**Benchtop artificial stomach: product brief**

**Who needs it, and why**
- Food and drug laboratories that study how meals and tablets break down in the lower human stomach.
- Stirred beakers do not squeeze. These users need a soft-walled robotic stomach that kneads a meal as the body does.

**What it must do**
- Hold a meal of 200 mL, lumps and tablets included.
- Make three contraction waves a minute, each moving at least 40 mL of meal.
- Reach 26 mmHg in the meal, and never force a lump harder than the set pressure.
- Have an outlet of 12 mm, the human size, that the operator can open, set and shut.
- Let the operator see the walls move, and read the squeezed volume to 10 mL.
- Record pressure at four places with an air-charged catheter: 3 mm across, balloons 50 mm apart, Luer lock tails.

**Safety and cleaning**
- Every wet joint passes a leak test at 250 mmHg.
- One stop button relaxes the stomach, whatever the controller does.
- The meal's path opens without tools for washing.

**Where it stands**
- A laboratory bench at room temperature. Meals are acid.
- Space: 1,000 by 800 mm of bench, under a shelf at 600 mm.
- No more than 6 kg dry, as one person sets it up and clears it away.
- Supplies: laboratory compressed air on 8 mm hose; 127 V mains. Only low voltage near the water.

**Volume and cost**
- Two a year.
- A middle-priced instrument: repeatable results come before the lowest cost, but two a year must carry any tooling.
- Processes and suppliers are open.

**Design reasoning**

**Where does a squeezed meal go?**

A meal does not compress. If I squeeze 200 mL in one closed bag, nothing moves. So I make two soft chambers in a row, each inside a rigid shell, and let one give way while the other presses. Against their shells the chambers hold about 225 and 83 mL, 308 mL together, so a 200 mL meal leaves 108 mL free. I plan a stroke of 50 mL: the downstream chamber goes from 28 to 78 mL and the upstream one from 172 to 122 mL. Both stay inside their shells' volumes.

**Pressure, not travel**

A piston pump could drive each jacket. With a 50.8 mm bore it would need 25 mm of travel and only 7 N (3.5 kPa on 2,027 mm²). But it sets a volume, and a lump in the way would take whatever force the motor has. The brief limits the pressure, so I start from regulated air.

Air straight into the jackets would be simplest, but then nobody can read the stroke. I put the air over water instead, in one clear column per chamber. With a 50.8 mm bore, 1 mm of level is 2.03 mL, so ticks every 5 mm mark 10 mL. A 50 mL stroke lowers the level by 25 mm, which costs only 2.4 mbar.

The meal needs 26 mmHg, or 35 mbar. Lifting the water from the column to the chamber takes some 5 mbar, and the soft wall takes its share. I expect to set the regulator near 50 mbar, which has to be tested. It goes to 100 mbar, and a relief valve opens at 150.

Each column has a direct-acting 3/2 solenoid valve, closed at rest and venting its column. A piloted valve would find too little pressure here to shift it. A stroke takes 5 s of a 20 s cycle, so water runs at 10 mL/s, or 0.35 m/s in a 6 mm bore. The 2 mm valve orifice also has to fill the column's air space: some 18 mL/s in all, at 6 m/s, which costs less than 1 mbar.

**Levels that pull the walls open again**

When a column vents, its chamber has to reopen without a spring. I fill the columns to 110 mm upstream and 70 mm downstream, which is 118 and 78 mm over the bench. The outlet is at about 130 mm, and the downstream chamber lies wholly above its column's level, so the hanging water draws the soft wall outwards.

For emptying, the chambers must go flat, which takes 169 and 55 mL. Each column therefore draws from its floor through a dip tube, and can give about 210 and 130 mL. At 500 mm the columns are longer than the strokes need, and still pass under the shelf.

**Soft wall and hard shell**

The sleeves are platinum silicone, Shore 00-50, 1.5 mm thick, soft enough to fold and stretch at these pressures. They are injected and cured hot round a former. That is real tooling for two sets a year, and I accept it because wall thickness decides how repeatable the squeeze is.

The shells are curved, hollow and clear, with ports pointing every way. At this volume I print them in clear resin, with 2.5 mm walls. At the leak test's 0.033 MPa, the 74 mm bulb sees 0.033 × 37 / 2.5 = 0.5 MPa. Resin is too brittle for pipe threads, so each port gets a knurled brass bush, bonded into a 16 mm boss.

In every stroke the downstream sleeve swells onto its shell and would cover the ports. I cut a gallery round that bulb and four grooves along it, 2.5 mm wide and 1.2 deep, which keep all four ports joined. They leave 1.3 mm of wall: 0.033 × 24.5 / 1.3 = 0.6 MPa.

**Three joints that open by hand**

Bolted flanges would need a tool and leave crevices. I use 1½ inch sanitary clamps with wing nuts at the inlet, the middle and the outlet. Turned ABS ferrules, glued into the shells, carry the flanges. Each sleeve ends in a beaded flange that is its own gasket, squeezed by 20 % until two rigid lands meet, so an eager hand cannot crush it.

The lids are printed too, placed so that no support touches a gasket face. The inlet lid carries the feed tube, the dosing line and the catheter's bung. The feed tube is shut by two locking forceps. The catheter ends at the mouth of the outlet's tube, which puts all four balloons inside the chambers.

**The outlet valve**

An M10 screw, turned by a 30 mm knob, lifts a silicone stopper off a 12 mm hole. For the flow alone, a travel of 5.25 mm would do, but then no lump over 4.5 mm thick could pass under the stopper. So the travel is 13.25 mm, nearly nine turns, with a hard stop at each end. Open, the soft stopper stands 0.75 mm below the screw's nose, which leaves 12.5 mm over the lid: what passes the hole also passes the stopper. That is a ring of 15 mm bore, clear of the hole. The narrowest gap is at the hole's edge, under the nose: π × 12 × 13.25 = 500 mm², against 113 mm² for the hole itself, so the hole sets the flow. Shut, the screw's nose lands on the lid and limits the stopper's squeeze to 19 %.

With a screwdriver slot and a bonded bush, the valve would take a tool and could only be washed through the cage's windows. So the printed knob is bonded to the screw's upper end, beyond the cage and clear of the meal, and the bush unscrews by its knurled rim and brings screw and stopper out with it. Its M24 thread has a pitch of 2 mm, coarse enough for printed resin. A firm 1 N m on the knob presses with 1 / (0.2 × 0.01) = 500 N, which puts 500 / (π × 24 × 6 / 2) = 2.2 MPa on that thread. Forced past its open stop, the knob can loosen the bush too, when the outlet is open anyway. A tube on the lid lines the sleeve's narrow neck, which the jacket's pressure would otherwise pinch shut.

**Keeping tall columns upright**

On its cap alone, a filled column falls to a push of less than 1 N at its air port. Without a foot, the mass limit leaves about 0.9 kg for ballast; shared by both columns, that brings each to about 0.9 N. I cement both columns into one cross-shaped foot, 360 by 400 mm, of 8 mm acrylic. The filled pair weighs about 1.8 kg with its centre some 160 mm inside the nearest edge, so it takes nearly 7 N. Each arm has a hole for a bench screw.

The body lies in two vee-notched cradles of 5 mm acrylic. On their own narrow base they would tip at 15 degrees, or at a push of about 5 N. So they stand through a foot of 8 mm acrylic, 270 by 198 mm, cemented under that base, with four holes for bench screws. Filled, body and stand weigh about 2.5 kg by my estimate, with their centre some 80 mm inside the nearest edge. At the inlet, 200 mm up, that takes 24.5 × 80 / 200 = 9.8 N. The lowest tee ends 11 mm over the foot, too close to be pushed 14 mm onto its hose there. So it goes on before the body is laid in, and comes off only with the body lifted out. The flat acrylic pieces are laser-cut, which needs no tooling.

**Air, wires and hoses**

Regulator, cross, gauge and valves screw together with taper threads, which never draw up to an exact length. Their deck has slots that allow 4 mm either way. The stop button cuts the valves' 12 V supply directly, so both columns vent without the controller's help. Its plug has three ways and the valves' plugs have two, so it cannot be swapped with theirs. Mains ends at a plug-in adapter. The control board logs the four pressures on a memory card, ten times a second; without the card, recording them would take a laboratory computer.

Water and air run in 8 mm polyurethane hose with push-in fittings, bent to no less than 30 mm radius; only the bleed and drain ends and the dosing hose are ¼ inch. A shut-off valve in each feed lets the stomach be opened while the columns keep their water. The upstream jacket has a vent at its crown.

**Order of assembly and service**

The stand is cemented first. Bushes and ferrules are bonded into the shells, fittings screwed in and sleeves drawn through. Then the middle clamp goes on, then the outlet lid with its valve already in it, the inlet lid, the catheter and the lowest tee. The body is laid in its cradles, and columns, deck, instruments and hoses follow.

The air train is built off its deck with the gauge last, because a valve's coil swings through the gauge's place as it is screwed on. Changing a valve means lifting the train off and removing the gauge first. The middle clamp has to be opened, turned a quarter and drawn off to the front, past a fitting.

**Check against the brief**

- Meal of 200 mL: met, with 308 mL of room. Lumps and tablets wider than the feed spigot's 6.5 mm bore go in with the inlet lid off.
- Three waves a minute: the valve timing gives them, 5 s per stroke in a 20 s cycle. Whether the walls keep pace, above all as they reopen on a few mbar, is to be tested.
- 40 mL a wave at 26 mmHg: to be tested. I estimate 50 mL.
- No more than the set pressure on a lump: met by the relieving regulator. The water in both columns stands lower than the meal's surface, so it adds nothing.
- 12 mm outlet, adjustable: met, with 12.5 mm under the open stopper. The outlet's tightness is to be tested. The catheter's 3 mm tip reaches 1 mm into the outlet's tube and leaves 12 − 3 = 9 mm beside it once a lump has pushed it to the wall, so for larger lumps it must end further back; how far, with all four balloons still in the meal, has to be worked out.
- Walls visible, volume read to 10 mL: met. The sleeves are milky, so the meal itself shows only dimly.
- Four pressures: met. All four are measured and logged on the memory card, though at rest the top balloon lies near the meal's surface.
- 250 mmHg leak test: to be tested, with a hand pump and the air train disconnected, as the gauge ends at 160 mbar.
- Stop button: met while both feed valves are open, as it cuts the 12 V and the solenoid valves vent at rest. A feed valve shut under pressure would trap it, so each needs a label: vent first.
- Opening without tools: met, at all three clamps and at the outlet valve, whose bush unscrews by hand.
- Acid meals: not shown. Silicone and ABS stand dilute acid, but the lids' resin still has to be chosen by its maker's acid data. The outlet's clamp, of 304 steel, can pit and should be 316.
- Space: met, about 850 by 700 mm and 515 mm high.
- 6 kg dry: not shown. Columns 1.4, body, stand and hoses 2.2, deck 1.4, instruments and adapter 0.6 make about 5.6 kg, of which the stand's broad foot is 0.5 kg; to be weighed with cables and strap. If it is over, the deck and instrument plates must be thinner.
- 8 mm air hose, 127 V, low voltage near the water: met, with the adapter in a wall socket clear of the drain hose.
- Cost: not costed. The sleeve moulds are the risk: they need a quote, spread over two instruments a year, before release.

Weak spots I accept: there is no heater, so a warm meal cools. The outlet is an open cage, and the meal drips off its clamp into a dish. Its acid splashes I don't accept: the cage needs a spout, which isn't in the model yet. 
Another I do not accept: the body only rests in its cradles. I estimate that its weight lies above the line between the two vees, so a push can roll it, and hoses have to be pushed in with a hand on the body. A fall can splash someone with acid meal, so holding the body down is missed. It needs a strap; the strap's way between ports and hoses, its anchors, and how it keeps the body from rolling and the inlet end from lifting still have to be worked out. The model below lacks that strap, which must be in before it is released.

design.py (build123d, millimetres) builds the pieces and their assembly, and ends with product, the parts list, where each made piece names the folder of its shop programs. Its other words: bodies: what moves as one, the first standing still; joins: how the copies of a body hold; joints: a tree, each at 0 in the pose drawn; holds_by: the pair that keeps a setting, or hand, or load; flexible: thin and springy; stops: copies that meet at the end of a range; cables: drawn only; order: each copy with the way it comes from, and how far; show: about six seconds of the product at work; tube: a soft hose that may be pinched shut; limbs: a latch, tab or flap that bends as part of its piece; carries: the load of its use; yearly: how many are made in a year; spec: the ratings, loads, sizes and flows of such a product; drives: what moves each axis. Part 1 of 3:

FILE: design.py
"""Soft robotic artificial stomach: two silicone chambers in water jackets, squeezed in turn by two air-over-water columns."""
import math
from functools import cache
from itertools import accumulate

from build123d import *


# Body. A station is (x, z, heading) from the middle joint; a row adds the radius there.
MID_Z = 104  # middle joint over the bench
MID_TILT = 23  # its axis above level
TWIST = 18  # the downstream half is turned about that axis, towards the front
INLET = (46, 79, 94)
OUTLET = (-85, 26, 150)
WALL = 2.5  # square to the surface
LOFT_STEPS = 24
UP_ROWS = [(19, 8, 34, 29.5), (32, 16.5, 46, 35.5), (43, 30.5, 58, 37), (48.5, 47, 73, 34), (48.5, 60, 86, 28.5)]
DOWN_ROWS = [(-20, -6, 192, 23.5), (-32, -5, 176, 24.5), (-45, -0.5, 161, 23), (-57, 7.5, 149, 19), (-66, 14.5, 148, 17.5)]
COLLAR_D, COLLAR_FROM, COLLAR_TO = 45, 9.5, 16  # the socket at each end of a shell, from the joint's middle
GLUE_GAP, LEAD_IN = 0.2, 0.4
CHAMFER, EDGE = 1, 0.5  # on turned pieces: where a thread starts, and on other edges
BOSS_D, BOSS_L, BLEND = 16, 19, 2  # each boss blends into the bulb
# Resin is too brittle for a pipe thread, so a knurled brass bush is bonded into each boss. Its flange sets its depth, and is the seat for the fitting's O-ring
PORT_BUSH_D, PORT_BUSH_L, PORT_BUSH_RIM, PORT_BUSH_FLANGE = 12, 6.5, 15, 1
BUSH_SINK = 0.3  # a countersink takes the thread's edge off its inner end
# Ports: the seat of each fitting, and the way it points. Every bush ends 1.4 or more short of the shell's inside
UP_PORTS = {
    "front": ((27, -41, 31), (-0.1, -0.98, 0.19)),
    "under": ((63.5, 6.5, -13), (0.8, 0.1, -0.6)),
    "rear": ((34, 37, 0), (0, 0.92, -0.4)),
    "inner": ((3, 22, 41), (-0.85, 0.52, 0.1)),  # the middle clamp, once opened, turns past it and comes off to the front
    "upper": ((46, -37, 57.5), (0.1, -0.95, 0.3)),
    "outer": ((89, 0, 39), (1, -0.05, 0)),
    "vent": ((66, 33, 60), (0.47, 0.88, 0.1)),  # at the crown of the jacket
}
DOWN_PORTS = {
    "front": ((-50, -36, 2), (-0.02, -1, 0.07)),
    "under": ((-53, -1, -30.5), (-0.2, 0, -1)),
    "rear": ((-48, 31, -1), (-0.07, 0.98, -0.19)),
    "top": ((-42, 1, 30), (0.25, 0.15, 1)),
}
# The downstream membrane lands on its shell in every stroke. So a groove runs from each port to both ends of the bulb, and a gallery round it joins the four ports and their hoses to the feed.
# A port opens only into these grooves, as a cross of slots; at 100 mbar the membrane sinks 0.5 into them
WAY_W, WAY_DEEP, PLENUM = 2.5, 1.2, 0.8
GALLERY_AT, GALLERY_AXIS = (-48.5, 0, 0), (-1, 0.06, 0.17)

# Sanitary joint, ISO 2852 size 38 (1 1/2 inch)
FLANGE_D, RIM, TAPER = 50.5, 2.85, 20
GROOVE_D, GROOVE_R = 43.5, 1.6
NECK_D, NECK_BORE, FERRULE_L = 38.1, 34.8, 12.7
JOINT_GAP = 2  # between the two gasket faces, with the clamp tight
LAND_BORE = 48  # outside this, the rims meet and stop the squeeze; a wing nut at 0.5 N m puts 9 MPa on them
SOCKET_DEEP = JOINT_GAP / 2 + FERRULE_L - COLLAR_FROM
CLAMP_D, CLAMP_BORE, CLAMP_W = 60, 43, 16
CLAMP_HINGE, CLAMP_EYE, CLAMP_FORK = 33.5, (38, -7), 10
NUT_D, NUT_L, WING_SPAN, WING_T = 13.5, 33, 38, 6
WING_RIBS, WING_RIB_PITCH, WING_RIB_R = 4, 2.5, 0.7
BOLT_D, BOLT_L, PIN_D = 8, 36, 5

# Membranes of platinum silicone, Shore 00-50. They are cured in heated moulds that allow for 2.5 % of shrinkage, not cast cold
# Their flanges are the joints' gaskets
# They hold 169 and 55 mL, or 225 and 83 mL against their shells. Of a 200 mL meal a stroke at 26 mmHg moves 50 mL, as the downstream chamber goes from 28 to 78 mL
SKIN = 1.5  # square to the surface
SQUEEZE = 0.2  # of a flange's free thickness
SLEEVE_D, GASKET_D = 34.6, 47
PYLORUS_D = 12
THROAT_D, THROAT_L = 14.4, 16  # the outlet lid's tube lines the downstream membrane's neck, which 4 mbar in the jacket would pinch shut
SKIN_NECK_R = THROAT_D / 2 + GLUE_GAP / 2 + SKIN
UP_SKIN_ROWS = [(26, 12, 36, 24.5), (34.5, 19, 47, 30), (43, 30.5, 58, 32), (48, 43.5, 72, 29.5), (48, 54, 85, 23)]
DOWN_SKIN_ROWS = [(-31, -6.5, 180, 18), (-45, -0.5, 161, 18), (-57, 7.5, 149, 14)]
# The sides that fold in: from which half width, the roots of their two leaves with the crease between, and the stroke in degrees
UP_WALL = {"from": 19, "leaves": (0, 29, 58), "span": (10, 82), "stroke": 38}
DOWN_WALL = {"from": 13, "leaves": (-24, -41, -58), "span": (-25, 25), "stroke": 42}

# Lids, measured from the sealing face
LID_T = 5.5
TUBE_AT, DOSE_AT, PROBE_AT = (-7, 6), (6, -11), (11, 2)
PAD_D, PAD_H, WELL_ROOM = 38, 10, 2  # the inlet lid stands proud of its clamp, with a well round each barb
SPIGOT_H = 9
FEED_D, FEED_BORE = 12, 9
BARB_L, FEED_BARB, DOSE_BARB = 4, 10.4, 6.8
PROBE_D, BUNG_SEAT_D, BUNG_D, PROBE_BOSS_H = 3, 6.4, 7, 14  # the catheter's way in
CAGE_D, CAGE_TOP_D, CAGE_H, CAGE_ROOF, CAGE_WALL = 41, 32, 30, 6, 2.5  # high enough for a 12 mm lump to pass under the open stopper
SCREW_D, SCREW_PITCH, SCREW_L = 10, 1.5, 40
PYLORUS_KNOB_D, PYLORUS_KNOB_H, PYLORUS_KNOB_DEEP = 30, 14, 10  # how far the screw goes into it
SCREW_BUSH_D, SCREW_BUSH_PITCH, SCREW_BUSH_RIM, SCREW_BUSH_L = 24, 2, 30, 14  # screwed into the roof by hand, down to its shoulder; its inner thread bears over 2 kN, against 500 N from the knob
STOPPER_D, STOPPER_T, STOPPER_SEATED = 20, 4, 3.25
DISC_D, DISC_T, SCREW_RELIEF_D, SCREW_RELIEF_L = 19, 2, 8, 3  # the screw's disc backs the stopper, and meets the bush when the pylorus is open
NOSE_D, NOSE_L, NOSE_NECK_D = 15, 1.25, 13.5  # the stopper snaps over this, and it lands on the lid when the pylorus is shut
DISC_TOP = STOPPER_SEATED + DISC_T
BUSH_TOP = CAGE_H - CAGE_ROOF + SCREW_BUSH_L
PYLORUS_TURN = 360 * (CAGE_H - CAGE_ROOF - LID_T - DISC_TOP) / SCREW_PITCH

# Push-in fittings for 8 x 6 hose, which is bent to no less than 30 mm. Ports are tapped G1/8 (ISO 228). The threads are parallel and wedge nothing:
# an O-ring under the hexagon seals once the fitting is seated, at 1 N m, which shears a boss with 2 MPa and its bush's bond with 0.8 MPa
HOSE_D, THIN_D, HOSE_WALL = 8, 6.35, 1  # the thin hose, 1/4 inch, pushes into the thick one
BITE = 0.15  # of a port's claw and seal into the hose
PORT_D, PORT_PITCH, PORT_L, PORT_DRILL, PORT_TAP_L = 9.73, 0.907, 6, 8.8, 7.5
FIT_HEX, FIT_H = 14, 18
FIT_CORD, FIT_GLAND_D, FIT_GLAND_L = 1.5, 13.3, 1.2  # its O-ring is squeezed 20 %
BARREL_D, ARM, WHITE_ARM, ELBOW_ARM, VALVE_ARM = 15, 22, 24, 20, 24
INSERT = 14  # how far a hose goes in
COLLAR_OUT = 2.5  # how far a release collar stands out
STUB_GAP = 4  # bare hose between a fitting and the tee or valve on it
KNOB_Z = 15
VALVE_PANEL = (13, 17, 0.5)  # sunk into each side of a valve
DRAIN_TAIL, SLEEVE_L = 45, 28  # short lengths of thick hose that take a thin one
CHECK_VALVE_L = 17

# Forceps on the feed tube: where each bites, the way that its handles point, and the tube's heading there
LOWER_PINCH, LOWER_WAY, LOWER_FACE = (40, -7, 206), (-0.6, 0.74, -0.26), (-0.16, 0.2, 0.95)
UPPER_PINCH, UPPER_WAY, UPPER_FACE = (42, -2, 226), (0.99, -0.09, 0.1), (0.04, 0.88, 0.47)
JAW_L, JAW_BITE, SHANK_L, FORCEPS_T = 28, 18, 66, 4
FORCEPS_BLEND, FORCEPS_EDGE = 3, 0.9

# Stand, of 5 mm acrylic; the other plates are of 8 mm
SHEET, THICK_SHEET, SLOT_PLAY, CORNER = 5, 8, 0.3, 1.5
STAND_FROM, STAND_TO, STAND_W, STAND_Z = -45, 57, 100, 8
# The broad foot fills the gap under the base, from corner to corner
STAND_FOOT = (-150, -120), (120, 78)
CRADLE_W, CRADLE_KNEE = 140, 26
TALL_CRADLE = dict(x=51, top=126, top_w=98, apex=(0, 56.8), notch_r=26)
SHORT_CRADLE = dict(x=-23, top=101, top_w=74, apex=(-1.55, 49.2), notch_r=20)
NOTCH = 60  # each bulb lies on the two flanks of a vee of this angle
GUSSET_Y, GUSSET_H, GUSSET_FOOT, GUSSET_TOP, TAB = 34, 50, 16, 7, 8  # the tabs locate the gussets for gluing, and go on down to the bench as feet

# Columns, 1 litre each
# Each draws from its floor through a dip tube. Filled to 110 mm upstream and 70 mm downstream, they can give 213 and 133 mL, more than their chambers take when pressed flat.
# Both levels lie below the pylorus, and the downstream one below its whole chamber, so that a vented column draws its membrane open again
COLUMN_H, COLUMN_D, COLUMN_BORE, COLUMN_PORT = 500, 57.15, 50.8, 100
COLUMN_THREAD, COLUMN_PITCH, COLUMN_THREAD_L, COLUMN_RUN_OUT = 56, 1.5, 17, 3
# The wall alone gives three turns of thread and no flat for a seal, so each port has an acrylic bush, cemented by its shoulder into a spot face
COLUMN_BUSH_D, COLUMN_BUSH_L, COLUMN_BUSH_RIM, COLUMN_BUSH_HEAD, COLUMN_BUSH_BORE = 12, 16, 18.4, 9, 7.8
CEMENT_PLAY, SPOT_DEEP = 0.1, 1.6
COLUMN_HOLE, SPOT_D, COLUMN_SEAT = COLUMN_BUSH_D + CEMENT_PLAY, COLUMN_BUSH_RIM + CEMENT_PLAY, COLUMN_D / 2 - SPOT_DEEP + COLUMN_BUSH_HEAD
DIP_BEND, DIP_END = 30, 4
CAP_D, CAP_H, CAP_FLOOR, CAP_RELIEF, CAP_RELIEF_D = 66, 22, 6, 4, 56.5
SEAL_T, SEAL_SEATED = 2, 1.6
SCALE_W, SCALE_L, SCALE_T, TICK = 14, 456, 1.5, 5  # a tick for each 10 mL
TICKS_A_GROUP, TICK_FROM = 10, 1.5 - SCALE_W / 2
COLUMN_SPACING = 95
# Their common foot is a cross that reaches 180 and 200 from its middle: filled, it takes 6.8 N at an air port to tip them, and on a smooth bench they slide first. Each arm has a hole for a bench screw
FOOT_BAR, FOOT_ARMS, FOOT_R, FOOT_HOLE, FOOT_HOLE_IN = (360, 120), (60, 400), 10, 6.6, 20
COLUMN_FOOT = Pos(46, 251) * Rot(0, 0, 139)
COLUMN_SPOTS = [(side * COLUMN_SPACING / 2, 0) for side in (-1, 1)]
COLUMN_BEARINGS = [(-88, -130), (-60, -108)]  # of each one's ports and of its scale

# Instrument plate, from its front right corner; it and the valve deck stand on stick-on feet
PLATE_FOOT, DECK_FOOT = (10, 3), (16, 8)
PLATE_L, PLATE_W = 450, 84
LUG_L, LUG_W = 100, 56  # for the cable clips
PLATE_FEET = [(-20, 8), (-PLATE_L / 2, 8), (8 - PLATE_L, 8 - LUG_W), *((x, PLATE_W - 8) for x in (-20, -PLATE_L / 2, 8 - PLATE_L))]
CABLE_D, CLIP_W, CLIP_T, CLIP_SCREW_X, CLIP_END = 6, 10, 1.2, 11, 16  # nylon P-clip
CLIP_H, CLIP_Z = 2 * CLIP_T + 0.2, CLIP_T + CABLE_D / 2  # of its two legs, and of the cable in it
CLIP_X, CLIP_Y, CLIP_PITCH = -417, 10 - LUG_W, 22
BOARD_W, BOARD_T, BOARD_HOLE, HOLE_IN, SPACER_H = 64, 1.6, 3.2, 4.5, 4
SENSOR_BOARD_L, SENSOR_BOARD_X = 124, -252
CONTROL_BOARD_L, CONTROL_BOARD_X = 100, -380
XH_PITCH, XH_W, XH_H, XH_PLUG_H = 2.5, 5.75, 7, 9.8  # JST XH connectors
OUTPUTS = {"stop": (-29, -25), "upstream valve": (-15, -25), "downstream valve": (-1, -25)}  # on the control board
OUTPUT_WAYS, STOP_WAYS = 2, 3  # the stop lead has a way more than a valve's, so that neither enters the other's socket
LINK_WAYS, LINK_IN = 6, 7  # the lead between the boards, and its sockets from their edges
JACK_L, JACK_W, JACK_H, JACK_FRONT, JACK_Z, JACK_DEEP = 14.5, 9, 11, 13.7, 6.5, 9.5  # DC socket 5.5 x 2.1
JACK_TAB, JACK_SLEEVE, JACK_SIDE = (2.4, 0.4, 3.5), 6, (4.7, 3)
JACK_X, JACK_Y = JACK_FRONT - CONTROL_BOARD_L / 2, 10
JACK_LEGS = [(JACK_X, JACK_Y, 90), (JACK_X - JACK_SLEEVE, JACK_Y, 90), (JACK_X - JACK_SIDE[1], JACK_Y - JACK_SIDE[0], 0)]
ADAPTER_CASE = (78, 47, 33)
CARD_SOCKET, CARD, CARD_OUT, CARD_UP, CARD_AT = (14.5, 15, 1.9), (11, 15, 1), 2, 0.4, (25, -24.5)  # microSD, at the control board's front edge
CHANNELS, CHANNEL_PITCH = 4, 10
SENSOR_X = SENSOR_BOARD_L / 2 - HOLE_IN - 2  # the row of sensors, from the board's middle
SENSOR_Y = [(k - (CHANNELS - 1) / 2) * CHANNEL_PITCH for k in range(CHANNELS)]
SENSOR_BODY, SENSOR_H, NOZZLE_D = (6.1, 4.7, 3.4), 8.2, 2.4  # 2SMPP-02
MANIFOLD_X, MANIFOLD_L, MANIFOLD_H, MANIFOLD_FOOT = (-9, 12), 45, 35, 4
LUER_Z = (14, 26, 14, 26)  # staggered, so that fingers can turn each collar
LUER_D, LUER_L, LUER_TAPER, LUER_THREAD = 4.27, 7.5, 0.03, 7.8  # Luer lock, ISO 80369-7
LUER_IN, LUER_LOCK, LUER_TIGHT = 6, 4, 0.02  # how far the cone and the collar go on, and the cone's wedging
LUER_OUT, LUER_STUB_D, LUER_STUB_L = 9, 5, 6  # a socket's length before the manifold, and its stub in it
# Each channel has a second port on top, with a valve that a Luer cone opens: a syringe charges the balloon through it, and an open barrel vents it for zeroing.
# Valves and syringe stand upright, so that nothing overhangs the board's trimmers
CHARGE_L, CHARGE_D = 14, 8.4
NOZZLE_RING, GLAND_D, GLAND_L = (2.2, 1.6), 5, 2.2  # the ring is squeezed 19 %
POST_X, POST_W, POST_H, POST_EYE_D, POST_EYE_Z = -10, 24, 38, 8, 26  # post and cap part at the eye
POST_SCREWS, POST_TAP_L, POST_CAP_HOLE = (-8, 8), 10, 3.4
THUMB_D, THUMB_H, THUMB_L, THUMB_FLUTES = 6, 8, 20, 12
BALLOON_D, BALLOON_L, BALLOON_PITCH = 6, 14, 50

# Valve deck, from the middle of the cross; all of it lies left of the stomach
DECK_X, DECK_Y = (-125, 100), (-150, 80)
DECK_FEET = [(x + 10 * sx, y + 10 * sy) for x, sx in zip(DECK_X, (1, -1)) for y, sy in zip(DECK_Y, (1, -1))]
AIR_Z = 11  # the ports' axis over the deck
CROSS_ARM, NIPPLE_HEX, LONG_NIPPLE_HEX = 16, 5, 45
SOLENOID = (24, 28, 22)  # body of a 3V1-06
SOLENOID_Y = CROSS_ARM + NIPPLE_HEX + SOLENOID[1] / 2
SEAT_X, ORIFICE, PLUNGER_D, PLUNGER_L, PLUNGER_LIFT = -5, 2, 7, 16, 1
SOLENOID_HOLES = [(8.5, -8), (8.5, 8)]
REGULATOR_W = 36
REGULATOR_X = -CROSS_ARM - LONG_NIPPLE_HEX - REGULATOR_W / 2
REGULATOR_HOLES = [(-13.5, -13.5), (13.5, 13.5)]
GAUGE_D, GAUGE_T, GAUGE_C = 63, 28, 44
SWIVEL_H, SWIVEL_REACH, SWIVEL_INSERT = 15, 23.5, 18.5
STOP_AT, STOP_W, STOP_H, STOP_BASE_H, STOP_WALL = (-70, -108), 68, 53, 27, 2.5
STOP_FIX, STOP_ENTRY, STOP_COLLAR_H, STOP_RISE, STOP_TRAVEL = (40, 54), 20.4, 11, 39, 5
DECK_HOLE = 4.5  # for M4
DECK_SLOT_W, DECK_SHIFT = 3.6, 4  # for M3: taper threads draw up to no exact length, so each unit may stand this far either way along its pipe
WASHERS, NUTS = {3: (3.2, 7, 0.5), 4: (4.3, 9, 0.8)}, {3: (5.5, 2.4), 4: (7, 3.2)}

UP, DOWN = (Align.CENTER, Align.CENTER, Align.MIN), (Align.CENTER, Align.CENTER, Align.MAX)
FLIP = Rot(180, 0, 0)


def place(at, way, side=(0, 1, 0)):
    """A frame at a point, with z along way and x as near to side as it can be."""
    z = Vector(way).normalized()
    return Plane(Vector(at), x_dir=Vector(side) - z * Vector(side).dot(z), z_dir=z).location


def station(x, z, heading):
    """A frame square to the body's centre line."""
    return place((x, 0, z), (math.cos(math.radians(heading)), 0, math.sin(math.radians(heading))))


def along(frame, z):
    return frame * Pos(0, 0, z)


def point(frame, x=0, y=0, z=0):
    return (frame * Pos(x, y, z)).position


def heading(frame):
    return frame.z_axis.direction


def rounded_to(vector, digits=2):
    return [round(v, digits) for v in vector]


def circles(frames_and_radii):
    return [frame * Rot(0, 0, 40) * Face(Wire.make_circle(radius)) for frame, radius in frames_and_radii]


def outline(*points):
    """A closed outline of (radius, z) points, to revolve about z."""
    return Face(Wire.make_polygon([(r, 0, z) for r, z in points]))


# Each chamber runs from its first joint to its last, z pointing along the way
UP_ENDS = (station(0, 0, MID_TILT), station(*INLET))
DOWN_ENDS = (station(0, 0, MID_TILT + 180), station(*OUTLET))


def port_seats(ports):
    return [place(at, way, (0, 0.1, 1)) for at, way in ports.values()]


def sections(ends, rows, reach, radii, wall=0, sleeved=False):
    """Circles that span a chamber from its greater to its lesser curvature. A wall is measured square to these two curves; if sleeved, they leave their ends without a kink."""
    rings = [(along(ends[0], reach), radii[0]), *((station(x, z, a), r) for x, z, a, r in rows), (along(ends[1], -reach), radii[1])]
    sides = [[point(frame, y=side * r) for frame, r in rings] for side in (1, -1)]
    run = [0, *accumulate(sum((side[k + 1] - side[k]).length for side in sides) / 2 for k in range(len(rings) - 1))]
    curves = [Edge.make_spline(side, [heading(end) for end in ends] if sleeved else None, parameters=run, scale=False).geom_adaptor() for side in sides]
    steps = [run[-1] * k / LOFT_STEPS for k in range(LOFT_STEPS + 1)]
    spans = [[Vector(c.Value(s)) + Vector(c.DN(s, 1)).normalized().cross(Vector(0, inward, 0)) for c, inward in zip(curves, (-wall, wall))] for s in steps]
    return circles((place((a + b) / 2, (b - a).cross(Vector(0, 1, 0))), (b - a).length / 2) for a, b in spans)


# ---- Body ----

def waterways(bulb, ports):
    """Three blades, across the bulb and along its two middle planes, as far as they lie in the wall's inner layer or under a port."""
    rings = sections(*bulb)
    span = Compound(rings).bounding_box().diagonal
    with BuildPart() as reach:
        loft(sections(*bulb, WALL - WAY_DEEP))
        with Locations(*port_seats(ports)):
            Cylinder(PORT_DRILL / 2, BOSS_L, align=DOWN)
    with BuildPart() as part:
        with BuildSketch(Plane.XZ):
            with BuildLine():
                Spline(*[(ring.center().X, ring.center().Z) for ring in rings[1:-1]])
            trace(line_width=WAY_W)
        extrude(amount=span / 2, both=True)
        with Locations(GALLERY_AT):
            Box(span, WAY_W, span)
        with Locations(place(GALLERY_AT, GALLERY_AXIS)):
            Box(span, span, WAY_W)
        add(reach.part, mode=Mode.INTERSECT)
    return part.part


def shell(ends, rows, last_r, ports, grooved=False):
    bulb = (ends, rows, COLLAR_FROM + 2, (COLLAR_D / 2 - 0.5, last_r))
    collars = [along(end, COLLAR_FROM) for end in (ends[0], ends[1] * FLIP)]
    with BuildPart() as part:
        loft(sections(*bulb))
        with Locations(*[along(seat, -PORT_BUSH_FLANGE) for seat in port_seats(ports)]):
            Cylinder(BOSS_D / 2, BOSS_L - PORT_BUSH_FLANGE, align=DOWN)
        fillet(part.edges(Select.NEW), BLEND)
        if grooved:
            add(waterways(bulb, ports), mode=Mode.SUBTRACT)
        loft(sections(*bulb, WALL), mode=Mode.SUBTRACT)
        with Locations(*collars):
            add(socket())
            Cylinder(NECK_D / 2 + GLUE_GAP, SOCKET_DEEP, align=UP, mode=Mode.SUBTRACT)
            Cylinder(NECK_BORE / 2, SOCKET_DEEP + 0.3, align=UP, mode=Mode.SUBTRACT)
        with Locations(*port_seats(ports)):
            add(bush_room(grooved), mode=Mode.SUBTRACT)
    return part.part


@cache
def bush_room(slotted):
    """What a boss leaves free: the glued seat of its bush, and a cone down to the water's way, or to the floor that is slotted."""
    seat, way, deep = PORT_BUSH_D / 2 + GLUE_GAP, PORT_DRILL / 2, PORT_BUSH_L + GLUE_GAP
    below = [(seat - PLENUM, -deep - PLENUM), (0, -deep - PLENUM)] if slotted else [(way, way - seat - deep), (way, -BOSS_L), (0, -BOSS_L)]
    with BuildPart() as part:
        revolve(outline((0, 0), (seat, 0), (seat, -deep), *below))
    return part.part


@cache
def socket():
    """The collar that takes a ferrule: a lead-in, the glued seat, and a shoulder whose edge is rounded for the membrane."""
    seat, big, bore, long = NECK_D / 2 + GLUE_GAP, COLLAR_D / 2, NECK_BORE / 2, COLLAR_TO - COLLAR_FROM
    with BuildPart() as part:
        revolve(outline((seat + EDGE, 0), (big - EDGE, 0), (big, EDGE), (big, long), (bore, long), (bore, SOCKET_DEEP), (seat, SOCKET_DEEP), (seat, EDGE)))
        fillet(part.faces().sort_by(Axis.Z)[-1].inner_wires().edges(), 1)
    return part.part


@cache
def make_upstream_shell():
    return shell(UP_ENDS, UP_ROWS, COLLAR_D / 2 - 0.5, UP_PORTS)


@cache
def make_downstream_shell():
    return shell(DOWN_ENDS, DOWN_ROWS, COLLAR_D / 2 - 2.5, DOWN_PORTS, grooved=True)


def make_port_bush():
    """Knurled and tapped through; z = 0 is the fitting's seat."""
    r, rim = PORT_BUSH_D / 2, PORT_BUSH_RIM / 2
    with BuildPart() as part:
        revolve(outline((PORT_D / 2, 0), (rim, 0), (rim, -PORT_BUSH_FLANGE), (r, -PORT_BUSH_FLANGE), (r, LEAD_IN - PORT_BUSH_L), (r - LEAD_IN, -PORT_BUSH_L),
                        (PORT_D / 2 + BUSH_SINK, -PORT_BUSH_L), (PORT_D / 2, BUSH_SINK - PORT_BUSH_L)))
    return part.part


def make_column_bush():
    """z = 0 is the fitting's seat. In a water port, the far end of its bore grips the dip tube."""
    r, rim, bore = COLUMN_BUSH_D / 2, COLUMN_BUSH_RIM / 2, COLUMN_BUSH_BORE / 2
    with BuildPart() as part:
        revolve(outline((bore, 0), (rim - EDGE, 0), (rim, -EDGE), (rim, -COLUMN_BUSH_HEAD), (r, -COLUMN_BUSH_HEAD), (r, LEAD_IN - COLUMN_BUSH_L), (r - LEAD_IN, -COLUMN_BUSH_L), (bore, -COLUMN_BUSH_L)))
        Cylinder(PORT_DRILL / 2, COLUMN_BUSH_HEAD, align=DOWN, mode=Mode.SUBTRACT)
        Cylinder(PORT_D / 2, PORT_TAP_L, align=DOWN, mode=Mode.SUBTRACT)
    return part.part


def make_screw_bush():
    """Tapped through, and knurled round its rim for the fingers; z = 0 is its outer face. Screw and stopper pass the hole that it fills."""
    r, rim, shoulder = SCREW_BUSH_D / 2, SCREW_BUSH_RIM / 2, CAGE_ROOF - SCREW_BUSH_L
    with BuildPart() as part:
        revolve(outline((SCREW_D / 2, 0), (rim - CHAMFER, 0), (rim, -CHAMFER), (rim, shoulder), (r, shoulder), (r, LEAD_IN - SCREW_BUSH_L), (r - LEAD_IN, -SCREW_BUSH_L), (SCREW_D / 2, -SCREW_BUSH_L)))
    return part.part


def taper_z(radius):
    """Height of a flange's back over its face."""
    return RIM + (FLANGE_D / 2 - radius) * math.tan(math.radians(TAPER))


# A flange from its gasket face, z = 0, round the land that meets the other flange
FLANGE = [(LAND_BORE / 2, 0), (LAND_BORE / 2, -JOINT_GAP / 2), (FLANGE_D / 2, -JOINT_GAP / 2), (FLANGE_D / 2, RIM)]


def make_ferrule():
    with BuildPart() as part:
        revolve(outline((NECK_BORE / 2, 0), *FLANGE, (NECK_D / 2, taper_z(NECK_D / 2)), (NECK_D / 2, FERRULE_L - LEAD_IN), (NECK_D / 2 - LEAD_IN, FERRULE_L), (NECK_BORE / 2, FERRULE_L)))
        Torus(GROOVE_D / 2, GROOVE_R, mode=Mode.SUBTRACT)
    return part.part


def sleeve_end(outer_r, both_sides):
    """A membrane's end, z from the joint into the chamber: flange, beads and the sleeve through the ferrule."""
    face = JOINT_GAP / 2
    free = face / (1 - SQUEEZE)
    start = -free if both_sides else face - free
    top = free if both_sides else face
    with BuildPart() as part:
        revolve(outline((outer_r - SKIN, start), (GASKET_D / 2, start), (GASKET_D / 2, top), (outer_r, top), (outer_r, COLLAR_TO + 0.5), (outer_r - SKIN, COLLAR_TO + 0.5)))
        for side in (1, -1) if both_sides else (1,):
            with BuildSketch(Plane.XZ):
                with Locations((GROOVE_D / 2, side * face)):
                    Circle(GROOVE_R - 0.1)
                    Rectangle(4, 4, align=(Align.CENTER, Align.MAX if side < 0 else Align.MIN), mode=Mode.INTERSECT)
            revolve()
    return part.part


def skin_sections(ends, rows, last_r, wall=0):
    return sections(ends, rows, COLLAR_TO + 0.5, (SLEEVE_D / 2, last_r), wall, sleeved=True)


def membrane(ends, rows, last_r):
    with BuildPart() as part:
        loft(skin_sections(ends, rows, last_r))
        loft(skin_sections(ends, rows, last_r, SKIN), mode=Mode.SUBTRACT)
        add([ends[0] * sleeve_end(SLEEVE_D / 2, False), ends[1] * Rot(0, 180, 0) * Rot(0, 0, 180) * sleeve_end(last_r, True)])
    return part.part


@cache
def make_upstream_membrane():
    return membrane(UP_ENDS, UP_SKIN_ROWS, SLEEVE_D / 2)


@cache
def make_downstream_membrane():
    return membrane(DOWN_ENDS, DOWN_SKIN_ROWS, SKIN_NECK_R)


@cache
def lid_blank():
    with BuildPart() as part:
        revolve(outline((0, 0), *FLANGE, (CAGE_D / 2, taper_z(CAGE_D / 2)), (CAGE_D / 2, LID_T), (0, LID_T)))
        Torus(GROOVE_D / 2, GROOVE_R, mode=Mode.SUBTRACT)
    return part.part


def spigot(d, barb):
    root = SPIGOT_H - BARB_L
    with BuildPart() as part:
        revolve(outline((0, 0), (d / 2, 0), (d / 2, root), (barb / 2, root), (barb / 2, root + 0.5), (d / 2 - LEAD_IN, SPIGOT_H), (0, SPIGOT_H)))
    return part.part


def make_inlet_lid():
    with BuildPart() as part:
        add(lid_blank())
        with Locations((0, 0, LID_T)):
            Cylinder(PAD_D / 2, PAD_H - LID_T, align=UP)
        fillet(part.edges().group_by(Axis.Z)[-1], EDGE)
        for at, tube, d, barb, bore in ((TUBE_AT, FEED_D, FEED_BORE + 0.4, FEED_BARB, 6.5), (DOSE_AT, HOSE_D, HOSE_D - 2 * HOSE_WALL + 0.1, DOSE_BARB, 3)):
            with Locations((*at, LID_T)):
                Cylinder((tube + WELL_ROOM) / 2, PAD_H, align=UP, mode=Mode.SUBTRACT)
                add(spigot(d, barb))
            with Locations(at):
                Cylinder(bore / 2, LID_T + SPIGOT_H, align=UP, mode=Mode.SUBTRACT)
        with Locations(PROBE_AT):
            Cylinder(BUNG_SEAT_D / 2 + 1.5, LID_T + PROBE_BOSS_H, align=UP)
            Cylinder(BUNG_SEAT_D / 2, LID_T + PROBE_BOSS_H, align=UP, mode=Mode.SUBTRACT)
    return part.part


def make_outlet_lid():
    room = CAGE_H - CAGE_ROOF
    with BuildPart() as part:
        with BuildSketch(Plane.XY.offset(room)) as roof:  # three ears to hold the lid by
            Circle(CAGE_TOP_D / 2)
            with PolarLocations(CAGE_TOP_D / 2 - 2, 3, 30):
                Circle(6.5)
            fillet(roof.vertices(), 4)
        extrude(amount=CAGE_ROOF)
        fillet(part.faces().sort_by(Axis.Z)[-1].edges(), 2.5)
        with Locations((0, 0, LID_T)):
            Cone(CAGE_D / 2, CAGE_TOP_D / 2 + 1, room + 2 - LID_T, align=UP)
        with Locations((0, 0, LID_T)):
            Cone(CAGE_D / 2 - CAGE_WALL, CAGE_TOP_D / 2 - 0.5, room - LID_T, align=UP, mode=Mode.SUBTRACT)
        for turn in (90, 210, 330):  # windows, through which the meal leaves
            with BuildSketch(Plane.YZ.rotated((0, 0, turn))):
                with Locations((0, (LID_T + room) / 2)):
                    RectangleRounded(STOPPER_D + 3, room - LID_T - 1, 2.5)
            extrude(amount=CAGE_D, mode=Mode.SUBTRACT)
        add(lid_blank())
        Cylinder(THROAT_D / 2, THROAT_L, align=DOWN)
        with Locations((0, 0, LID_T)):
            Cylinder(PYLORUS_D / 2, LID_T + THROAT_L, align=DOWN, mode=Mode.SUBTRACT)
        fillet(part.edges().group_by(Axis.Z)[0], EDGE)
        with Locations((0, 0, room)):
            Cylinder(SCREW_BUSH_D / 2, CAGE_ROOF, align=UP, mode=Mode.SUBTRACT)
    return part.part


def make_pylorus_screw():
    """M10; z = 0 is the face of the nose."""
    r, nose, neck, relief, top = SCREW_D / 2, NOSE_D / 2, NOSE_NECK_D / 2, SCREW_RELIEF_D / 2, DISC_TOP + SCREW_L
    with BuildPart() as part:
        revolve(outline((0, 0), (nose - EDGE, 0), (nose, EDGE), (nose, NOSE_L), (neck, NOSE_L), (neck, STOPPER_SEATED), (DISC_D / 2, STOPPER_SEATED), (DISC_D / 2, DISC_TOP),
                        (relief, DISC_TOP), (relief, DISC_TOP + SCREW_RELIEF_L), (r, DISC_TOP + SCREW_RELIEF_L), (r, top - CHAMFER), (r - CHAMFER, top), (0, top)))
    return part.part


def make_pylorus_knob():
    """Bonded to the screw once the bush is on it; z = 0 is its underside."""
    with BuildPart() as part:
        Cylinder(PYLORUS_KNOB_D / 2, PYLORUS_KNOB_H, align=UP)
        fillet(part.edges().filter_by(GeomType.CIRCLE), CHAMFER)
        with PolarLocations(PYLORUS_KNOB_D / 2 + 1, 8):
            Cylinder(3, PYLORUS_KNOB_H, align=UP, mode=Mode.SUBTRACT)
        Cylinder(SCREW_D / 2 + GLUE_GAP, PYLORUS_KNOB_DEEP, align=UP, mode=Mode.SUBTRACT)
    return part.part


def make_stopper():
    """A ring round the screw's nose, squeezed 19 % when that lands; z = 0 is its sealing face."""
    step = STOPPER_T - STOPPER_SEATED + NOSE_L
    with BuildPart() as part:
        revolve(outline((NOSE_D / 2, 0), (STOPPER_D / 2, 0), (DISC_D / 2, STOPPER_T), (NOSE_NECK_D / 2, STOPPER_T), (NOSE_NECK_D / 2, step), (NOSE_D / 2, step)))
    return part.part


# ---- Stand ----

def cradle(x, top, top_w, apex, notch_r):
    y, z = apex
    half = (top - z) * math.tan(math.radians(NOTCH / 2))
    with BuildPart() as part:
        with BuildSketch() as plate:
            Polygon((-CRADLE_W / 2, 0), (CRADLE_W / 2, 0), (CRADLE_W / 2, CRADLE_KNEE), (top_w / 2, top), (y + half, top), apex, (y - half, top), (-top_w / 2, top), (-CRADLE_W / 2, CRADLE_KNEE), align=None)
            fillet(plate.vertices().sort_by_distance((*apex, 0))[0], notch_r)
            fillet(plate.vertices().group_by(Axis.Y)[0] + plate.vertices().group_by(Axis.Y)[-1], CORNER)
            with Locations((0, STAND_Z + (SHEET + SLOT_PLAY) / 2)):
                Rectangle(STAND_W + SLOT_PLAY, SHEET + SLOT_PLAY, mode=Mode.SUBTRACT)
        extrude(amount=SHEET)
    return part.part


def make_tall_cradle():
    return cradle(**TALL_CRADLE)


def make_short_cradle():
    return cradle(**SHORT_CRADLE)


GUSSETS = [(c["x"] - SHEET / 2, side * GUSSET_Y) for c in (TALL_CRADLE, SHORT_CRADLE) for side in (-1, 1)]


def make_stand_base():
    with BuildPart() as part:
        with BuildSketch():
            with Locations(((STAND_FROM + STAND_TO) / 2, 0)):
                RectangleRounded(STAND_TO - STAND_FROM, STAND_W, CORNER)
            with Locations(*[(x - GUSSET_FOOT / 2, y) for x, y in GUSSETS]):
                Rectangle(TAB + SLOT_PLAY, SHEET + SLOT_PLAY, mode=Mode.SUBTRACT)
        extrude(amount=SHEET)
    return part.part


def make_stand_foot():
    """It lies on the bench under the base, and the cradles and gussets stand through it."""
    (x0, y0), (x1, y1) = STAND_FOOT
    with BuildPart() as part:
        with BuildSketch():
            with Locations(((x0 + x1) / 2, (y0 + y1) / 2)):
                RectangleRounded(x1 - x0, y1 - y0, FOOT_R)
            with Locations(*[(x, y) for x in (x0 + FOOT_HOLE_IN, x1 - FOOT_HOLE_IN) for y in (y0 + FOOT_HOLE_IN, y1 - FOOT_HOLE_IN)]):
                Circle(FOOT_HOLE / 2, mode=Mode.SUBTRACT)
            with Locations(*[(c["x"], 0) for c in (TALL_CRADLE, SHORT_CRADLE)]):
                Rectangle(SHEET + SLOT_PLAY, CRADLE_W + SLOT_PLAY, mode=Mode.SUBTRACT)
            with Locations(*[(x - GUSSET_FOOT / 2, y) for x, y in GUSSETS]):
                Rectangle(TAB + SLOT_PLAY, SHEET + SLOT_PLAY, mode=Mode.SUBTRACT)
        extrude(amount=THICK_SHEET)
    return part.part


def make_gusset():
    with BuildPart() as part:
        with BuildSketch() as plate:
            Polygon((-GUSSET_FOOT, 0), (0, 0), (0, GUSSET_H), (-GUSSET_TOP, GUSSET_H), align=None)
            fillet(plate.vertices().group_by(Axis.Y)[-1].sort_by(Axis.X)[0], CORNER)
            with Locations((-GUSSET_FOOT / 2, 0)):
                Rectangle(TAB, SHEET + STAND_Z, align=(Align.CENTER, Align.MAX))
        extrude(amount=SHEET)
    return part.part


# ---- Columns ----

COLUMN_PORTS = (COLUMN_PORT, COLUMN_H - COLUMN_PORT)


def make_column_tube():
    r, big, bore = COLUMN_THREAD / 2, COLUMN_D / 2, COLUMN_BORE / 2
    end = [(bore, 0), (r - CHAMFER, 0), (r, CHAMFER), (r, COLUMN_THREAD_L + COLUMN_RUN_OUT), (big, COLUMN_THREAD_L + COLUMN_RUN_OUT + CHAMFER)]
    with BuildPart() as part:
        revolve(outline(*end, *[(x, COLUMN_H - z) for x, z in reversed(end)]))
        with Locations(*[place((0, 0, z), (1, 0, 0)) for z in COLUMN_PORTS]):
            Cylinder(COLUMN_HOLE / 2, COLUMN_D, align=UP, mode=Mode.SUBTRACT)
            with Locations((0, 0, big - SPOT_DEEP)):
                Cylinder(SPOT_D / 2, COLUMN_D, align=UP, mode=Mode.SUBTRACT)
    return part.part


def dip_path():
    """In its column's coordinates: out of the water port's bush, round, and down to the floor."""
    start, inside = COLUMN_SEAT - COLUMN_BUSH_HEAD, COLUMN_SEAT - COLUMN_BUSH_L - 1
    knee = (inside - DIP_BEND, 0, COLUMN_PORT - DIP_BEND)
    return Wire([Edge.make_line((start, 0, COLUMN_PORT), (inside, 0, COLUMN_PORT)), Edge.make_tangent_arc((inside, 0, COLUMN_PORT), (-1, 0, 0), knee), Edge.make_line(knee, (knee[0], 0, DIP_END))])


def make_dip_tube():
    return tubing(dip_path(), HOSE_D, HOSE_WALL)


def make_column_cap():
    r, big = COLUMN_THREAD / 2, CAP_D / 2
    with BuildPart() as part:
        revolve(outline((0, 0), (big - CHAMFER, 0), (big, CHAMFER), (big, CAP_H - EDGE), (big - EDGE, CAP_H), (r + LEAD_IN, CAP_H), (r, CAP_H - LEAD_IN),
                        (r, CAP_FLOOR + CAP_RELIEF), (CAP_RELIEF_D / 2, CAP_FLOOR + CAP_RELIEF), (CAP_RELIEF_D / 2, CAP_FLOOR), (0, CAP_FLOOR)))
    return part.part


def make_column_foot():
    """Both lower caps are cemented into it; on a cap alone a column would fall at 7 degrees."""
    with BuildPart() as part:
        with BuildSketch() as plate:
            Rectangle(*FOOT_BAR)
            Rectangle(*FOOT_ARMS)
            fillet(plate.vertices(), FOOT_R)
            with GridLocations(FOOT_BAR[0] - 2 * FOOT_HOLE_IN, 0, 2, 1):
                Circle(FOOT_HOLE / 2, mode=Mode.SUBTRACT)
            with GridLocations(0, FOOT_ARMS[1] - 2 * FOOT_HOLE_IN, 1, 2):
                Circle(FOOT_HOLE / 2, mode=Mode.SUBTRACT)
            with Locations(*COLUMN_SPOTS):
                Circle((CAP_D + SLOT_PLAY) / 2, mode=Mode.SUBTRACT)
        extrude(amount=THICK_SHEET)
    return part.part


def make_cap_seal():
    with BuildPart() as part:
        with BuildSketch():
            Circle(COLUMN_THREAD / 2 - 0.25)
            Circle(COLUMN_BORE / 2 - 2, mode=Mode.SUBTRACT)
        extrude(amount=SEAL_T)
    return part.part


TICKS = [(y, 8 if k % TICKS_A_GROUP == 0 else 5 if k % 2 == 0 else 3) for k, y in enumerate(range(3, SCALE_L - 2, TICK))]


def make_level_scale():
    with BuildPart() as part:
        Box(SCALE_W, SCALE_L, SCALE_T, align=(Align.CENTER, Align.MIN, Align.MIN))
        with BuildSketch(Plane.XY.offset(SCALE_T)):
            for long in {long for _, long in TICKS}:
                with Locations(*[(TICK_FROM + long / 2, y) for y, size in TICKS if size == long]):
                    Rectangle(long, 0.3)
        extrude(amount=-0.3, mode=Mode.SUBTRACT)
    return part.part


# ---- Sanitary clamp: z along the joint, the hinge at -x, the wing nut towards +y ----

@cache
def clamp_band():
    """Half of the ring, on the +y side, with the vee that draws the flanges together."""
    root, bore, back = FLANGE_D / 2 + 1, CLAMP_BORE / 2, lambda r: JOINT_GAP / 2 + taper_z(r)
    big, w = CLAMP_D / 2, CLAMP_W / 2
    upper = [(big, w - 1), (big - 1, w), (bore, w), (bore, back(bore)), (root, back(root))]
    with BuildPart() as part:
        revolve(outline(*upper, *[(r, -z) for r, z in reversed(upper)]), revolution_arc=174)
    return part.part.rotate(Axis.Z, 3)


def make_clamp_fork_half():
    x = CLAMP_EYE[0]
    with BuildPart() as part:
        with BuildSketch(Plane.XY.offset(-3.4)):  # hinge tongue
            with Locations((-CLAMP_HINGE, 0)):
                Circle(4.5)
            Polygon((-CLAMP_HINGE - 3.5, 2.8), (-28, 1.6), (-25, 13), (-27, 13), align=None)
        extrude(amount=6.8)
        with BuildSketch(Plane.XY.offset(-CLAMP_W / 2 + 0.5)) as fork:  # its lips keep the nut on
            Polygon((28, 1.6), (x + 9, 1.6), (x + 9, CLAMP_FORK + 2), (x + 7, CLAMP_FORK + 2), (x + 7, CLAMP_FORK), (x - 8, CLAMP_FORK), (25, 14), align=None)
            fillet(fork.vertices().group_by(Axis.X)[-1].sort_by(Axis.Y)[0], 4)
        extrude(amount=CLAMP_W - 1)
        with Locations((x + 5, 8)):
            Box(19, 16, BOLT_D + 0.4, mode=Mode.SUBTRACT)
        add(clamp_band())
        with Locations((-CLAMP_HINGE, 0, 3.4), (-CLAMP_HINGE, 0, -3.4 - CLAMP_W)):
            Cylinder(5.2, CLAMP_W, align=UP, mode=Mode.SUBTRACT)
        with Locations((-CLAMP_HINGE, 0)):
            Cylinder(PIN_D / 2, CLAMP_W, mode=Mode.SUBTRACT)
    return part.part


def make_clamp_bolt_half():
    x, y = CLAMP_EYE
    with BuildPart() as part:
        with BuildSketch(Plane.XY.offset(-CLAMP_W / 2 + 0.5)):
            with Locations((-CLAMP_HINGE, 0)):
                Circle(5)
            Polygon((-27, -13), (-25, -13), (-28, -1.6), (-CLAMP_HINGE - 4, -3), align=None)
            with Locations(CLAMP_EYE):
                Circle(5.4)
            Polygon((24, -16), (x, y - 5.4), (x, y + 5.4), (28, y + 5.4), align=None)
        extrude(amount=CLAMP_W - 1)
        add(clamp_band().rotate(Axis.X, 180))
        with Locations((-CLAMP_HINGE, 0)):
            Cylinder(5.6, 7, mode=Mode.SUBTRACT)
        with Locations((x + 4, y)):
            Box(19, 22, BOLT_D + 0.4, mode=Mode.SUBTRACT)
        with Locations((-CLAMP_HINGE, 0), CLAMP_EYE):
            Cylinder(PIN_D / 2, CLAMP_W, mode=Mode.SUBTRACT)
    return part.part


def make_clamp_pin():
    with BuildPart() as part:
        Cylinder(PIN_D / 2, CLAMP_W + 1)
        fillet(part.edges().filter_by(GeomType.CIRCLE), 0.9)
    return part.part


def make_clamp_bolt():
    with BuildPart() as part:
        Cylinder(5, BOLT_D + 0.2)
        with Locations(Rot(-90, 0, 0)):
            Cylinder(BOLT_D / 2, BOLT_L, align=UP)
        Cylinder(PIN_D / 2, BOLT_D + 1, mode=Mode.SUBTRACT)
    return part.part


def make_wing_nut():
    with BuildPart() as part:
        with BuildSketch(Plane.XZ) as wings:
            half = [(0, NUT_L - 14), (NUT_D / 2, NUT_L - 14), (WING_SPAN / 2, NUT_L - 7), (WING_SPAN / 2, NUT_L + 5), (10, NUT_L + 5), (5, NUT_L - 1), (0, NUT_L - 1)]
            Polygon(*half[1:-1], *[(-x, z) for x, z in reversed(half[1:-1])], align=None)
            fillet([v for v in wings.vertices() if abs(v.X) > 9], 3)
        extrude(amount=WING_T / 2, both=True)
        with Locations((0, 0, NUT_L - 14)):  # ribs for the fingers
            with GridLocations((WING_SPAN + NUT_D) / 2, WING_T, 2, 2):
                with GridLocations(WING_RIB_PITCH, 0, WING_RIBS, 1):
                    Cylinder(WING_RIB_R, NUT_L, align=UP, mode=Mode.SUBTRACT)
        Cylinder(NUT_D / 2, NUT_L, align=UP)
        Cylinder(BOLT_D / 2, NUT_L, align=UP, mode=Mode.SUBTRACT)
    return part.part


# ---- Push-in fittings. A mouth is a frame on top of a release collar, z pointing out ----

@cache
def mouth_room(tube):
    """What a port leaves free: the collar's sleeve, and the hose up to its stop."""
    with BuildPart() as part:
        revolve(outline((0, 0), (tube / 2 + 1, 0), (tube / 2 + 1, -6), (tube / 2 + 1.5, -6), (tube / 2 + 1.5, -7), (tube / 2, -7), (tube / 2 - BITE, -8), (tube / 2 - BITE, -INSERT), (0, -INSERT)))
    return part.part


def release_collar(tube):
    with BuildPart() as part:
        revolve(outline((tube / 2 + 0.4, 0), (6.7, 0), (7.2, -0.5), (7.2, -1.9), (tube / 2 + 1, -1.9), (tube / 2 + 1, -6), (tube / 2 + 1.5, -6), (tube / 2 + 1.1, -7), (tube / 2, -7), (tube / 2, -0.4)))
    return part.part


def make_collar():
    return release_collar(HOSE_D)


def make_thin_collar():
    return release_collar(THIN_D)


def make_guide_ring():
    with BuildPart() as part:
        with Locations((0, 0, -COLLAR_OUT)):
            Cylinder(BARREL_D / 2 - 0.3, 1.2, align=DOWN)
            Cylinder(HOSE_D / 2 + 1, 1.2, align=DOWN, mode=Mode.SUBTRACT)
    return part.part


def make_fitting():
    top = FIT_H - COLLAR_OUT
    with BuildPart() as part:
        with BuildSketch():
            RegularPolygon(FIT_HEX / 2, 6, major_radius=False)
        extrude(amount=top)
        revolve(outline((0, 0), (6.9, 0), (8.4, 1), (8.4, top - 4.5), (6.8, top - 3), (6.8, top - 0.5), (6.3, top), (0, top)), mode=Mode.INTERSECT)
        Cylinder(FIT_GLAND_D / 2, FIT_GLAND_L, align=UP, mode=Mode.SUBTRACT)
        revolve(outline((0, FIT_GLAND_L), (0, -PORT_L), (PORT_D / 2 - EDGE, -PORT_L), (PORT_D / 2, EDGE - PORT_L), (PORT_D / 2, FIT_GLAND_L)))
        Cylinder(HOSE_D / 2 - HOSE_WALL, 2 * FIT_H, mode=Mode.SUBTRACT)
        add(Pos(0, 0, FIT_H) * mouth_room(HOSE_D), mode=Mode.SUBTRACT)
    return part.part


def make_fitting_seal():
    with BuildPart() as part:
        with Locations((0, 0, FIT_GLAND_L / 2)):
            Torus((PORT_D + FIT_GLAND_D) / 4, FIT_CORD / 2)
    return part.part


def mouths(arm, *ways):
    return [place(Vector(way) * arm, way) for way in ways]


TEE_WAYS, ELBOW_WAYS, VALVE_WAYS = ((1, 0, 0), (-1, 0, 0), (0, 0, 1)), ((1, 0, 0), (0, 0, 1)), ((1, 0, 0), (-1, 0, 0))


def union(arm, ways, ring):
    """A moulded tee or elbow: a barrel on each arm, a slim waist, and a fixing eye in each corner."""
    end = arm - COLLAR_OUT - ring
    with BuildPart() as part:
        Sphere(6.3)
        for frame in mouths(0, *ways):
            with Locations(frame):
                Cylinder(6, 9, align=UP)
                with Locations((0, 0, 8)):
                    Cylinder(BARREL_D / 2, end - 8, align=UP)
        eyes = [Location((9.5 * x, 0, 9.5), (90, 0, 0)) for x, _, _ in ways if x]
        with Locations(*eyes):
            Cylinder(3.6, 9)
            Cylinder(1.6, 9, mode=Mode.SUBTRACT)
        with Locations(*mouths(0, *ways)):
            Cylinder(2.9, arm, align=UP, mode=Mode.SUBTRACT)
        add([frame * mouth_room(HOSE_D) for frame in mouths(arm, *ways)], mode=Mode.SUBTRACT)
    return part.part


def make_tee():
    return union(ARM, TEE_WAYS, 1.2)


def make_white_tee():
    return union(WHITE_ARM, TEE_WAYS, 1.2)


def make_white_elbow():
    return union(ELBOW_ARM, ELBOW_WAYS, 0)


def valve_body(tube):
    with BuildPart() as part:
        with Locations((0, 0, 2.5)):
            Box(20, 18, 25)
        chamfer(part.edges().filter_by(Axis.Z), 1.5)
        with Locations(*[place((0, side * 9, 3.5), (0, side, 0), (1, 0, 0)) for side in (1, -1)]):
            Box(*VALVE_PANEL, align=DOWN, mode=Mode.SUBTRACT)
        with Locations((0, 0, -10)):  # foot with two slots
            Box(30, 17, 2, align=UP)
            with Locations((12.5, 0), (-12.5, 0)):
                Box(3, 8, 2, align=UP, mode=Mode.SUBTRACT)
        with Locations(*mouths(0, *VALVE_WAYS)):
            Cylinder(BARREL_D / 2 - 0.2, VALVE_ARM - COLLAR_OUT, align=UP)
            Cylinder(2, VALVE_ARM, align=UP, mode=Mode.SUBTRACT)
        with Locations((0, 0, -5)):
            Cylinder(4.5, 20, align=UP, mode=Mode.SUBTRACT)
        with BuildSketch(Plane.XY.offset(KNOB_Z)):  # the knob's peg runs a quarter turn in this
            SlotArc(CenterArc((0, 0), 6.5, 0, 90), 2.04)
        extrude(amount=-2.5, mode=Mode.SUBTRACT)
        add([frame * mouth_room(tube) for frame in mouths(VALVE_ARM, *VALVE_WAYS)], mode=Mode.SUBTRACT)
    return part.part


def make_valve_body():
    return valve_body(HOSE_D)


def make_bleed_valve_body():
    return valve_body(THIN_D)

def make_valve_knob():
    """The blade lies along the plug's bore."""
    with BuildPart() as part:
        with Locations((0, 0, KNOB_Z + 0.2)):
            Cylinder(8.5, 11, align=UP)
            with Locations((0, 0, 11)):
                Box(16, 5.5, 7, align=UP)
        fillet(part.faces().sort_by(Axis.Z)[-1].edges(), 1.2)
        with Locations((0, 0, KNOB_Z + 0.2)):
            with PolarLocations(9, 4, 45):
                Cylinder(1.4, 11, align=UP, mode=Mode.SUBTRACT)
        with Locations((0, 0, -5)):
            Cylinder(4.47, KNOB_Z + 6, align=UP)
        with Locations((6.5, 0, KNOB_Z - 2)):
            Cylinder(1, 3, align=UP)
        Cylinder(2, 10, rotation=(0, 90, 0), mode=Mode.SUBTRACT)
    return part.part


def curve(points, first_way, last_way):
    points = [Vector(p) for p in points]
    run = [0, *accumulate((b - a).length for a, b in zip(points, points[1:]))]
    return Edge.make_spline(points, [first_way.normalized(), last_way.normalized()], parameters=run, scale=False)


def hose_path(start, end, via):
    """From one mouth to another, straight where the fittings hold it. An end given as a point lies free."""
    held = isinstance(end, Location)
    a, b = point(start, z=0.5), point(end, z=0.5) if held else Vector(end)
    edges = [Edge.make_line(point(start, z=-INSERT), a), curve([a, *via, b], heading(start), -heading(end) if held else b - Vector(via[-1]))]
    return Wire(edges + [Edge.make_line(b, point(end, z=-INSERT))] if held else edges)


def tubing(path, d, wall):
    with BuildPart() as part:
        with BuildSketch(Plane(path @ 0, z_dir=path % 0)):
            Circle(d / 2)
            Circle(d / 2 - wall, mode=Mode.SUBTRACT)
        sweep(path=path)
    return part.part


def make_hose(name):
    """A length of hose as it lies, from the mouth where it starts."""
    d, _, start, end, *via = HOSES[name]
    return tubing(hose_path(start, end, via).translate(-start.position), d, HOSE_WALL)


def straight_hose(long):
    with BuildPart() as part:
        Cylinder(HOSE_D / 2, long, align=UP)
        Cylinder(HOSE_D / 2 - HOSE_WALL, long, align=UP, mode=Mode.SUBTRACT)
    return part.part


def make_hose_stub():
    return straight_hose(2 * INSERT + STUB_GAP)


# ---- Feeding ----

def forceps_half():
    """The pivot is z; the jaw points to -x. Its twin is turned over about x."""
    t = FORCEPS_T
    with BuildPart() as part:
        with BuildSketch(Plane.XY.offset(-t / 2 + 0.5)) as handle:  # the shank flows into its finger ring
            Polygon((5, 0.1), (9, 0.1), (SHANK_L - 0.5, 5.2), (SHANK_L + 5, 10), (SHANK_L - 2, 15), (SHANK_L - 4, 7.7), (5, 3.3), align=None)
            with Locations((SHANK_L + 8, 18)):
                Ellipse(12.5, 11)
                Ellipse(10.3, 8.8, mode=Mode.SUBTRACT)
            fillet(handle.faces()[0].outer_wire().vertices().filter_by(lambda v: v.X > SHANK_L / 2), FORCEPS_BLEND)
        extrude(amount=t - 1)
        fillet((part.edges() - part.edges().filter_by(Axis.Z)) - part.edges().group_by(Axis.X)[0], FORCEPS_EDGE)
        with BuildSketch(Plane.XY.offset(-t / 2 + 0.5)):  # jaw
            Polygon((-JAW_L, -2.6), (-7, -4.4), (-5, -3.4), (-5, -1.35), (-JAW_L, -1.35), align=None)
        extrude(amount=t - 1)
        with BuildSketch(Plane.XY.offset(0.02)):
            Polygon((-8, -3.6), (3, -3.4), (8, 0.1), (8, 3.4), (-3, 3.4), (-4.8, 1), (-4.8, -1.35), (-8, -1.35), align=None)  # box lock
            with Locations((SHANK_L - 3, 1)):
                Rectangle(4, 11)  # ratchet
        extrude(amount=t / 2)
        with BuildSketch(Plane.XY.offset(0.02)):
            Polygon((-8.1, 3.7), (-8.1, 1.3), (-4.9, 1.3), (-4.9, -1.1), (-3, -3.5), (8.1, -3.5), (8.1, 0), (3, 3.5), align=None)
        extrude(amount=-t, mode=Mode.SUBTRACT)
    return part.part


def make_forceps():
    with BuildPart() as part:
        half = forceps_half()
        add([half, half.rotate(Axis.X, 180)])
        Cylinder(1.5, FORCEPS_T + 0.6)  # rivet
    return part.part


def feed_sections(less):
    """The feed tube above its spigot: flat in each pair of jaws, and round again at its mouth."""
    lower, upper = place(LOWER_PINCH, LOWER_FACE, [-v for v in LOWER_WAY]), place(UPPER_PINCH, UPPER_FACE, UPPER_WAY)
    between = place((lower.position + upper.position) / 2 + Vector(0, -4, 1), (0, 0.35, 0.94), lower.x_axis.direction + upper.x_axis.direction)
    r, flat = FEED_D / 2, (8.1, 1.75)
    rings = [(along(lower, -2), *flat), (along(lower, 2), *flat), (between, 7, 4.6), (along(upper, -2), *flat), (along(upper, 2), *flat), (along(upper, 9), 6.8, 5)]
    ovals = [FEED_TUBE.inverse() * frame * Face(Wire([Edge.make_ellipse(a - less, b - less)])) for frame, a, b in rings]
    return [Pos(0, 0, SPIGOT_H) * Face(Wire.make_circle(r - less)), *ovals, FEED_TUBE.inverse() * along(upper, 16) * Face(Wire.make_circle(r - less))]


def make_feed_tube():
    with BuildPart() as part:
        for d, mode in ((FEED_D, Mode.ADD), (FEED_BORE, Mode.SUBTRACT)):
            Cylinder(d / 2, SPIGOT_H, align=UP, mode=mode)
            rings = feed_sections((FEED_D - d) / 2)
            for pair in zip(rings, rings[1:]):
                loft(pair, ruled=True, mode=mode)
    return part.part

def make_drain_tail():
    return straight_hose(DRAIN_TAIL)


def make_dosing_sleeve():
    return straight_hose(SLEEVE_L)


def luer_r(z):
    return LUER_D / 2 + LUER_TAPER * z


# The two halves of a Luer lock as (radius, z); z = 0 is the socket's mouth when they are locked
LUER_SOCKET = [(luer_r(-LUER_L), -LUER_L), (luer_r(0), 0), (LUER_THREAD / 2, 0), (LUER_THREAD / 2, -LUER_LOCK - 1), (3.3, -LUER_LOCK - 1), (3.3, -LUER_OUT)]
LUER_CONE = [*((luer_r(z) + LUER_TIGHT, z) for z in (-LUER_IN, LUER_L - LUER_IN)), (LUER_THREAD / 2, LUER_L - LUER_IN), (LUER_THREAD / 2, -LUER_LOCK), (4.8, -LUER_LOCK), (4.8, 4)]


def make_check_valve():
    """Keeps the meal out of the dosing hose while the syringe is off."""
    end = -CHECK_VALVE_L
    with BuildPart() as part:
        revolve(outline((0.8, -LUER_L), *LUER_SOCKET, (4.5, -LUER_OUT), (4.5, end), (2.25, end), (2.25, end - 6), (2.55, end - 6), (2, end - 10), (0.8, end - 10)))
    return part.part


def make_syringe():
    """10 mL"""
    with BuildPart() as part:
        revolve(outline((0.8, -LUER_IN), *LUER_CONE, (8, 7), (8, 76), (7.2, 76), (7.2, 8), (0.8, 5)))
        with BuildSketch(Plane.XY.offset(74)):
            SlotOverall(30, 18)
            Circle(7.2, mode=Mode.SUBTRACT)
        extrude(amount=2)
    return part.part
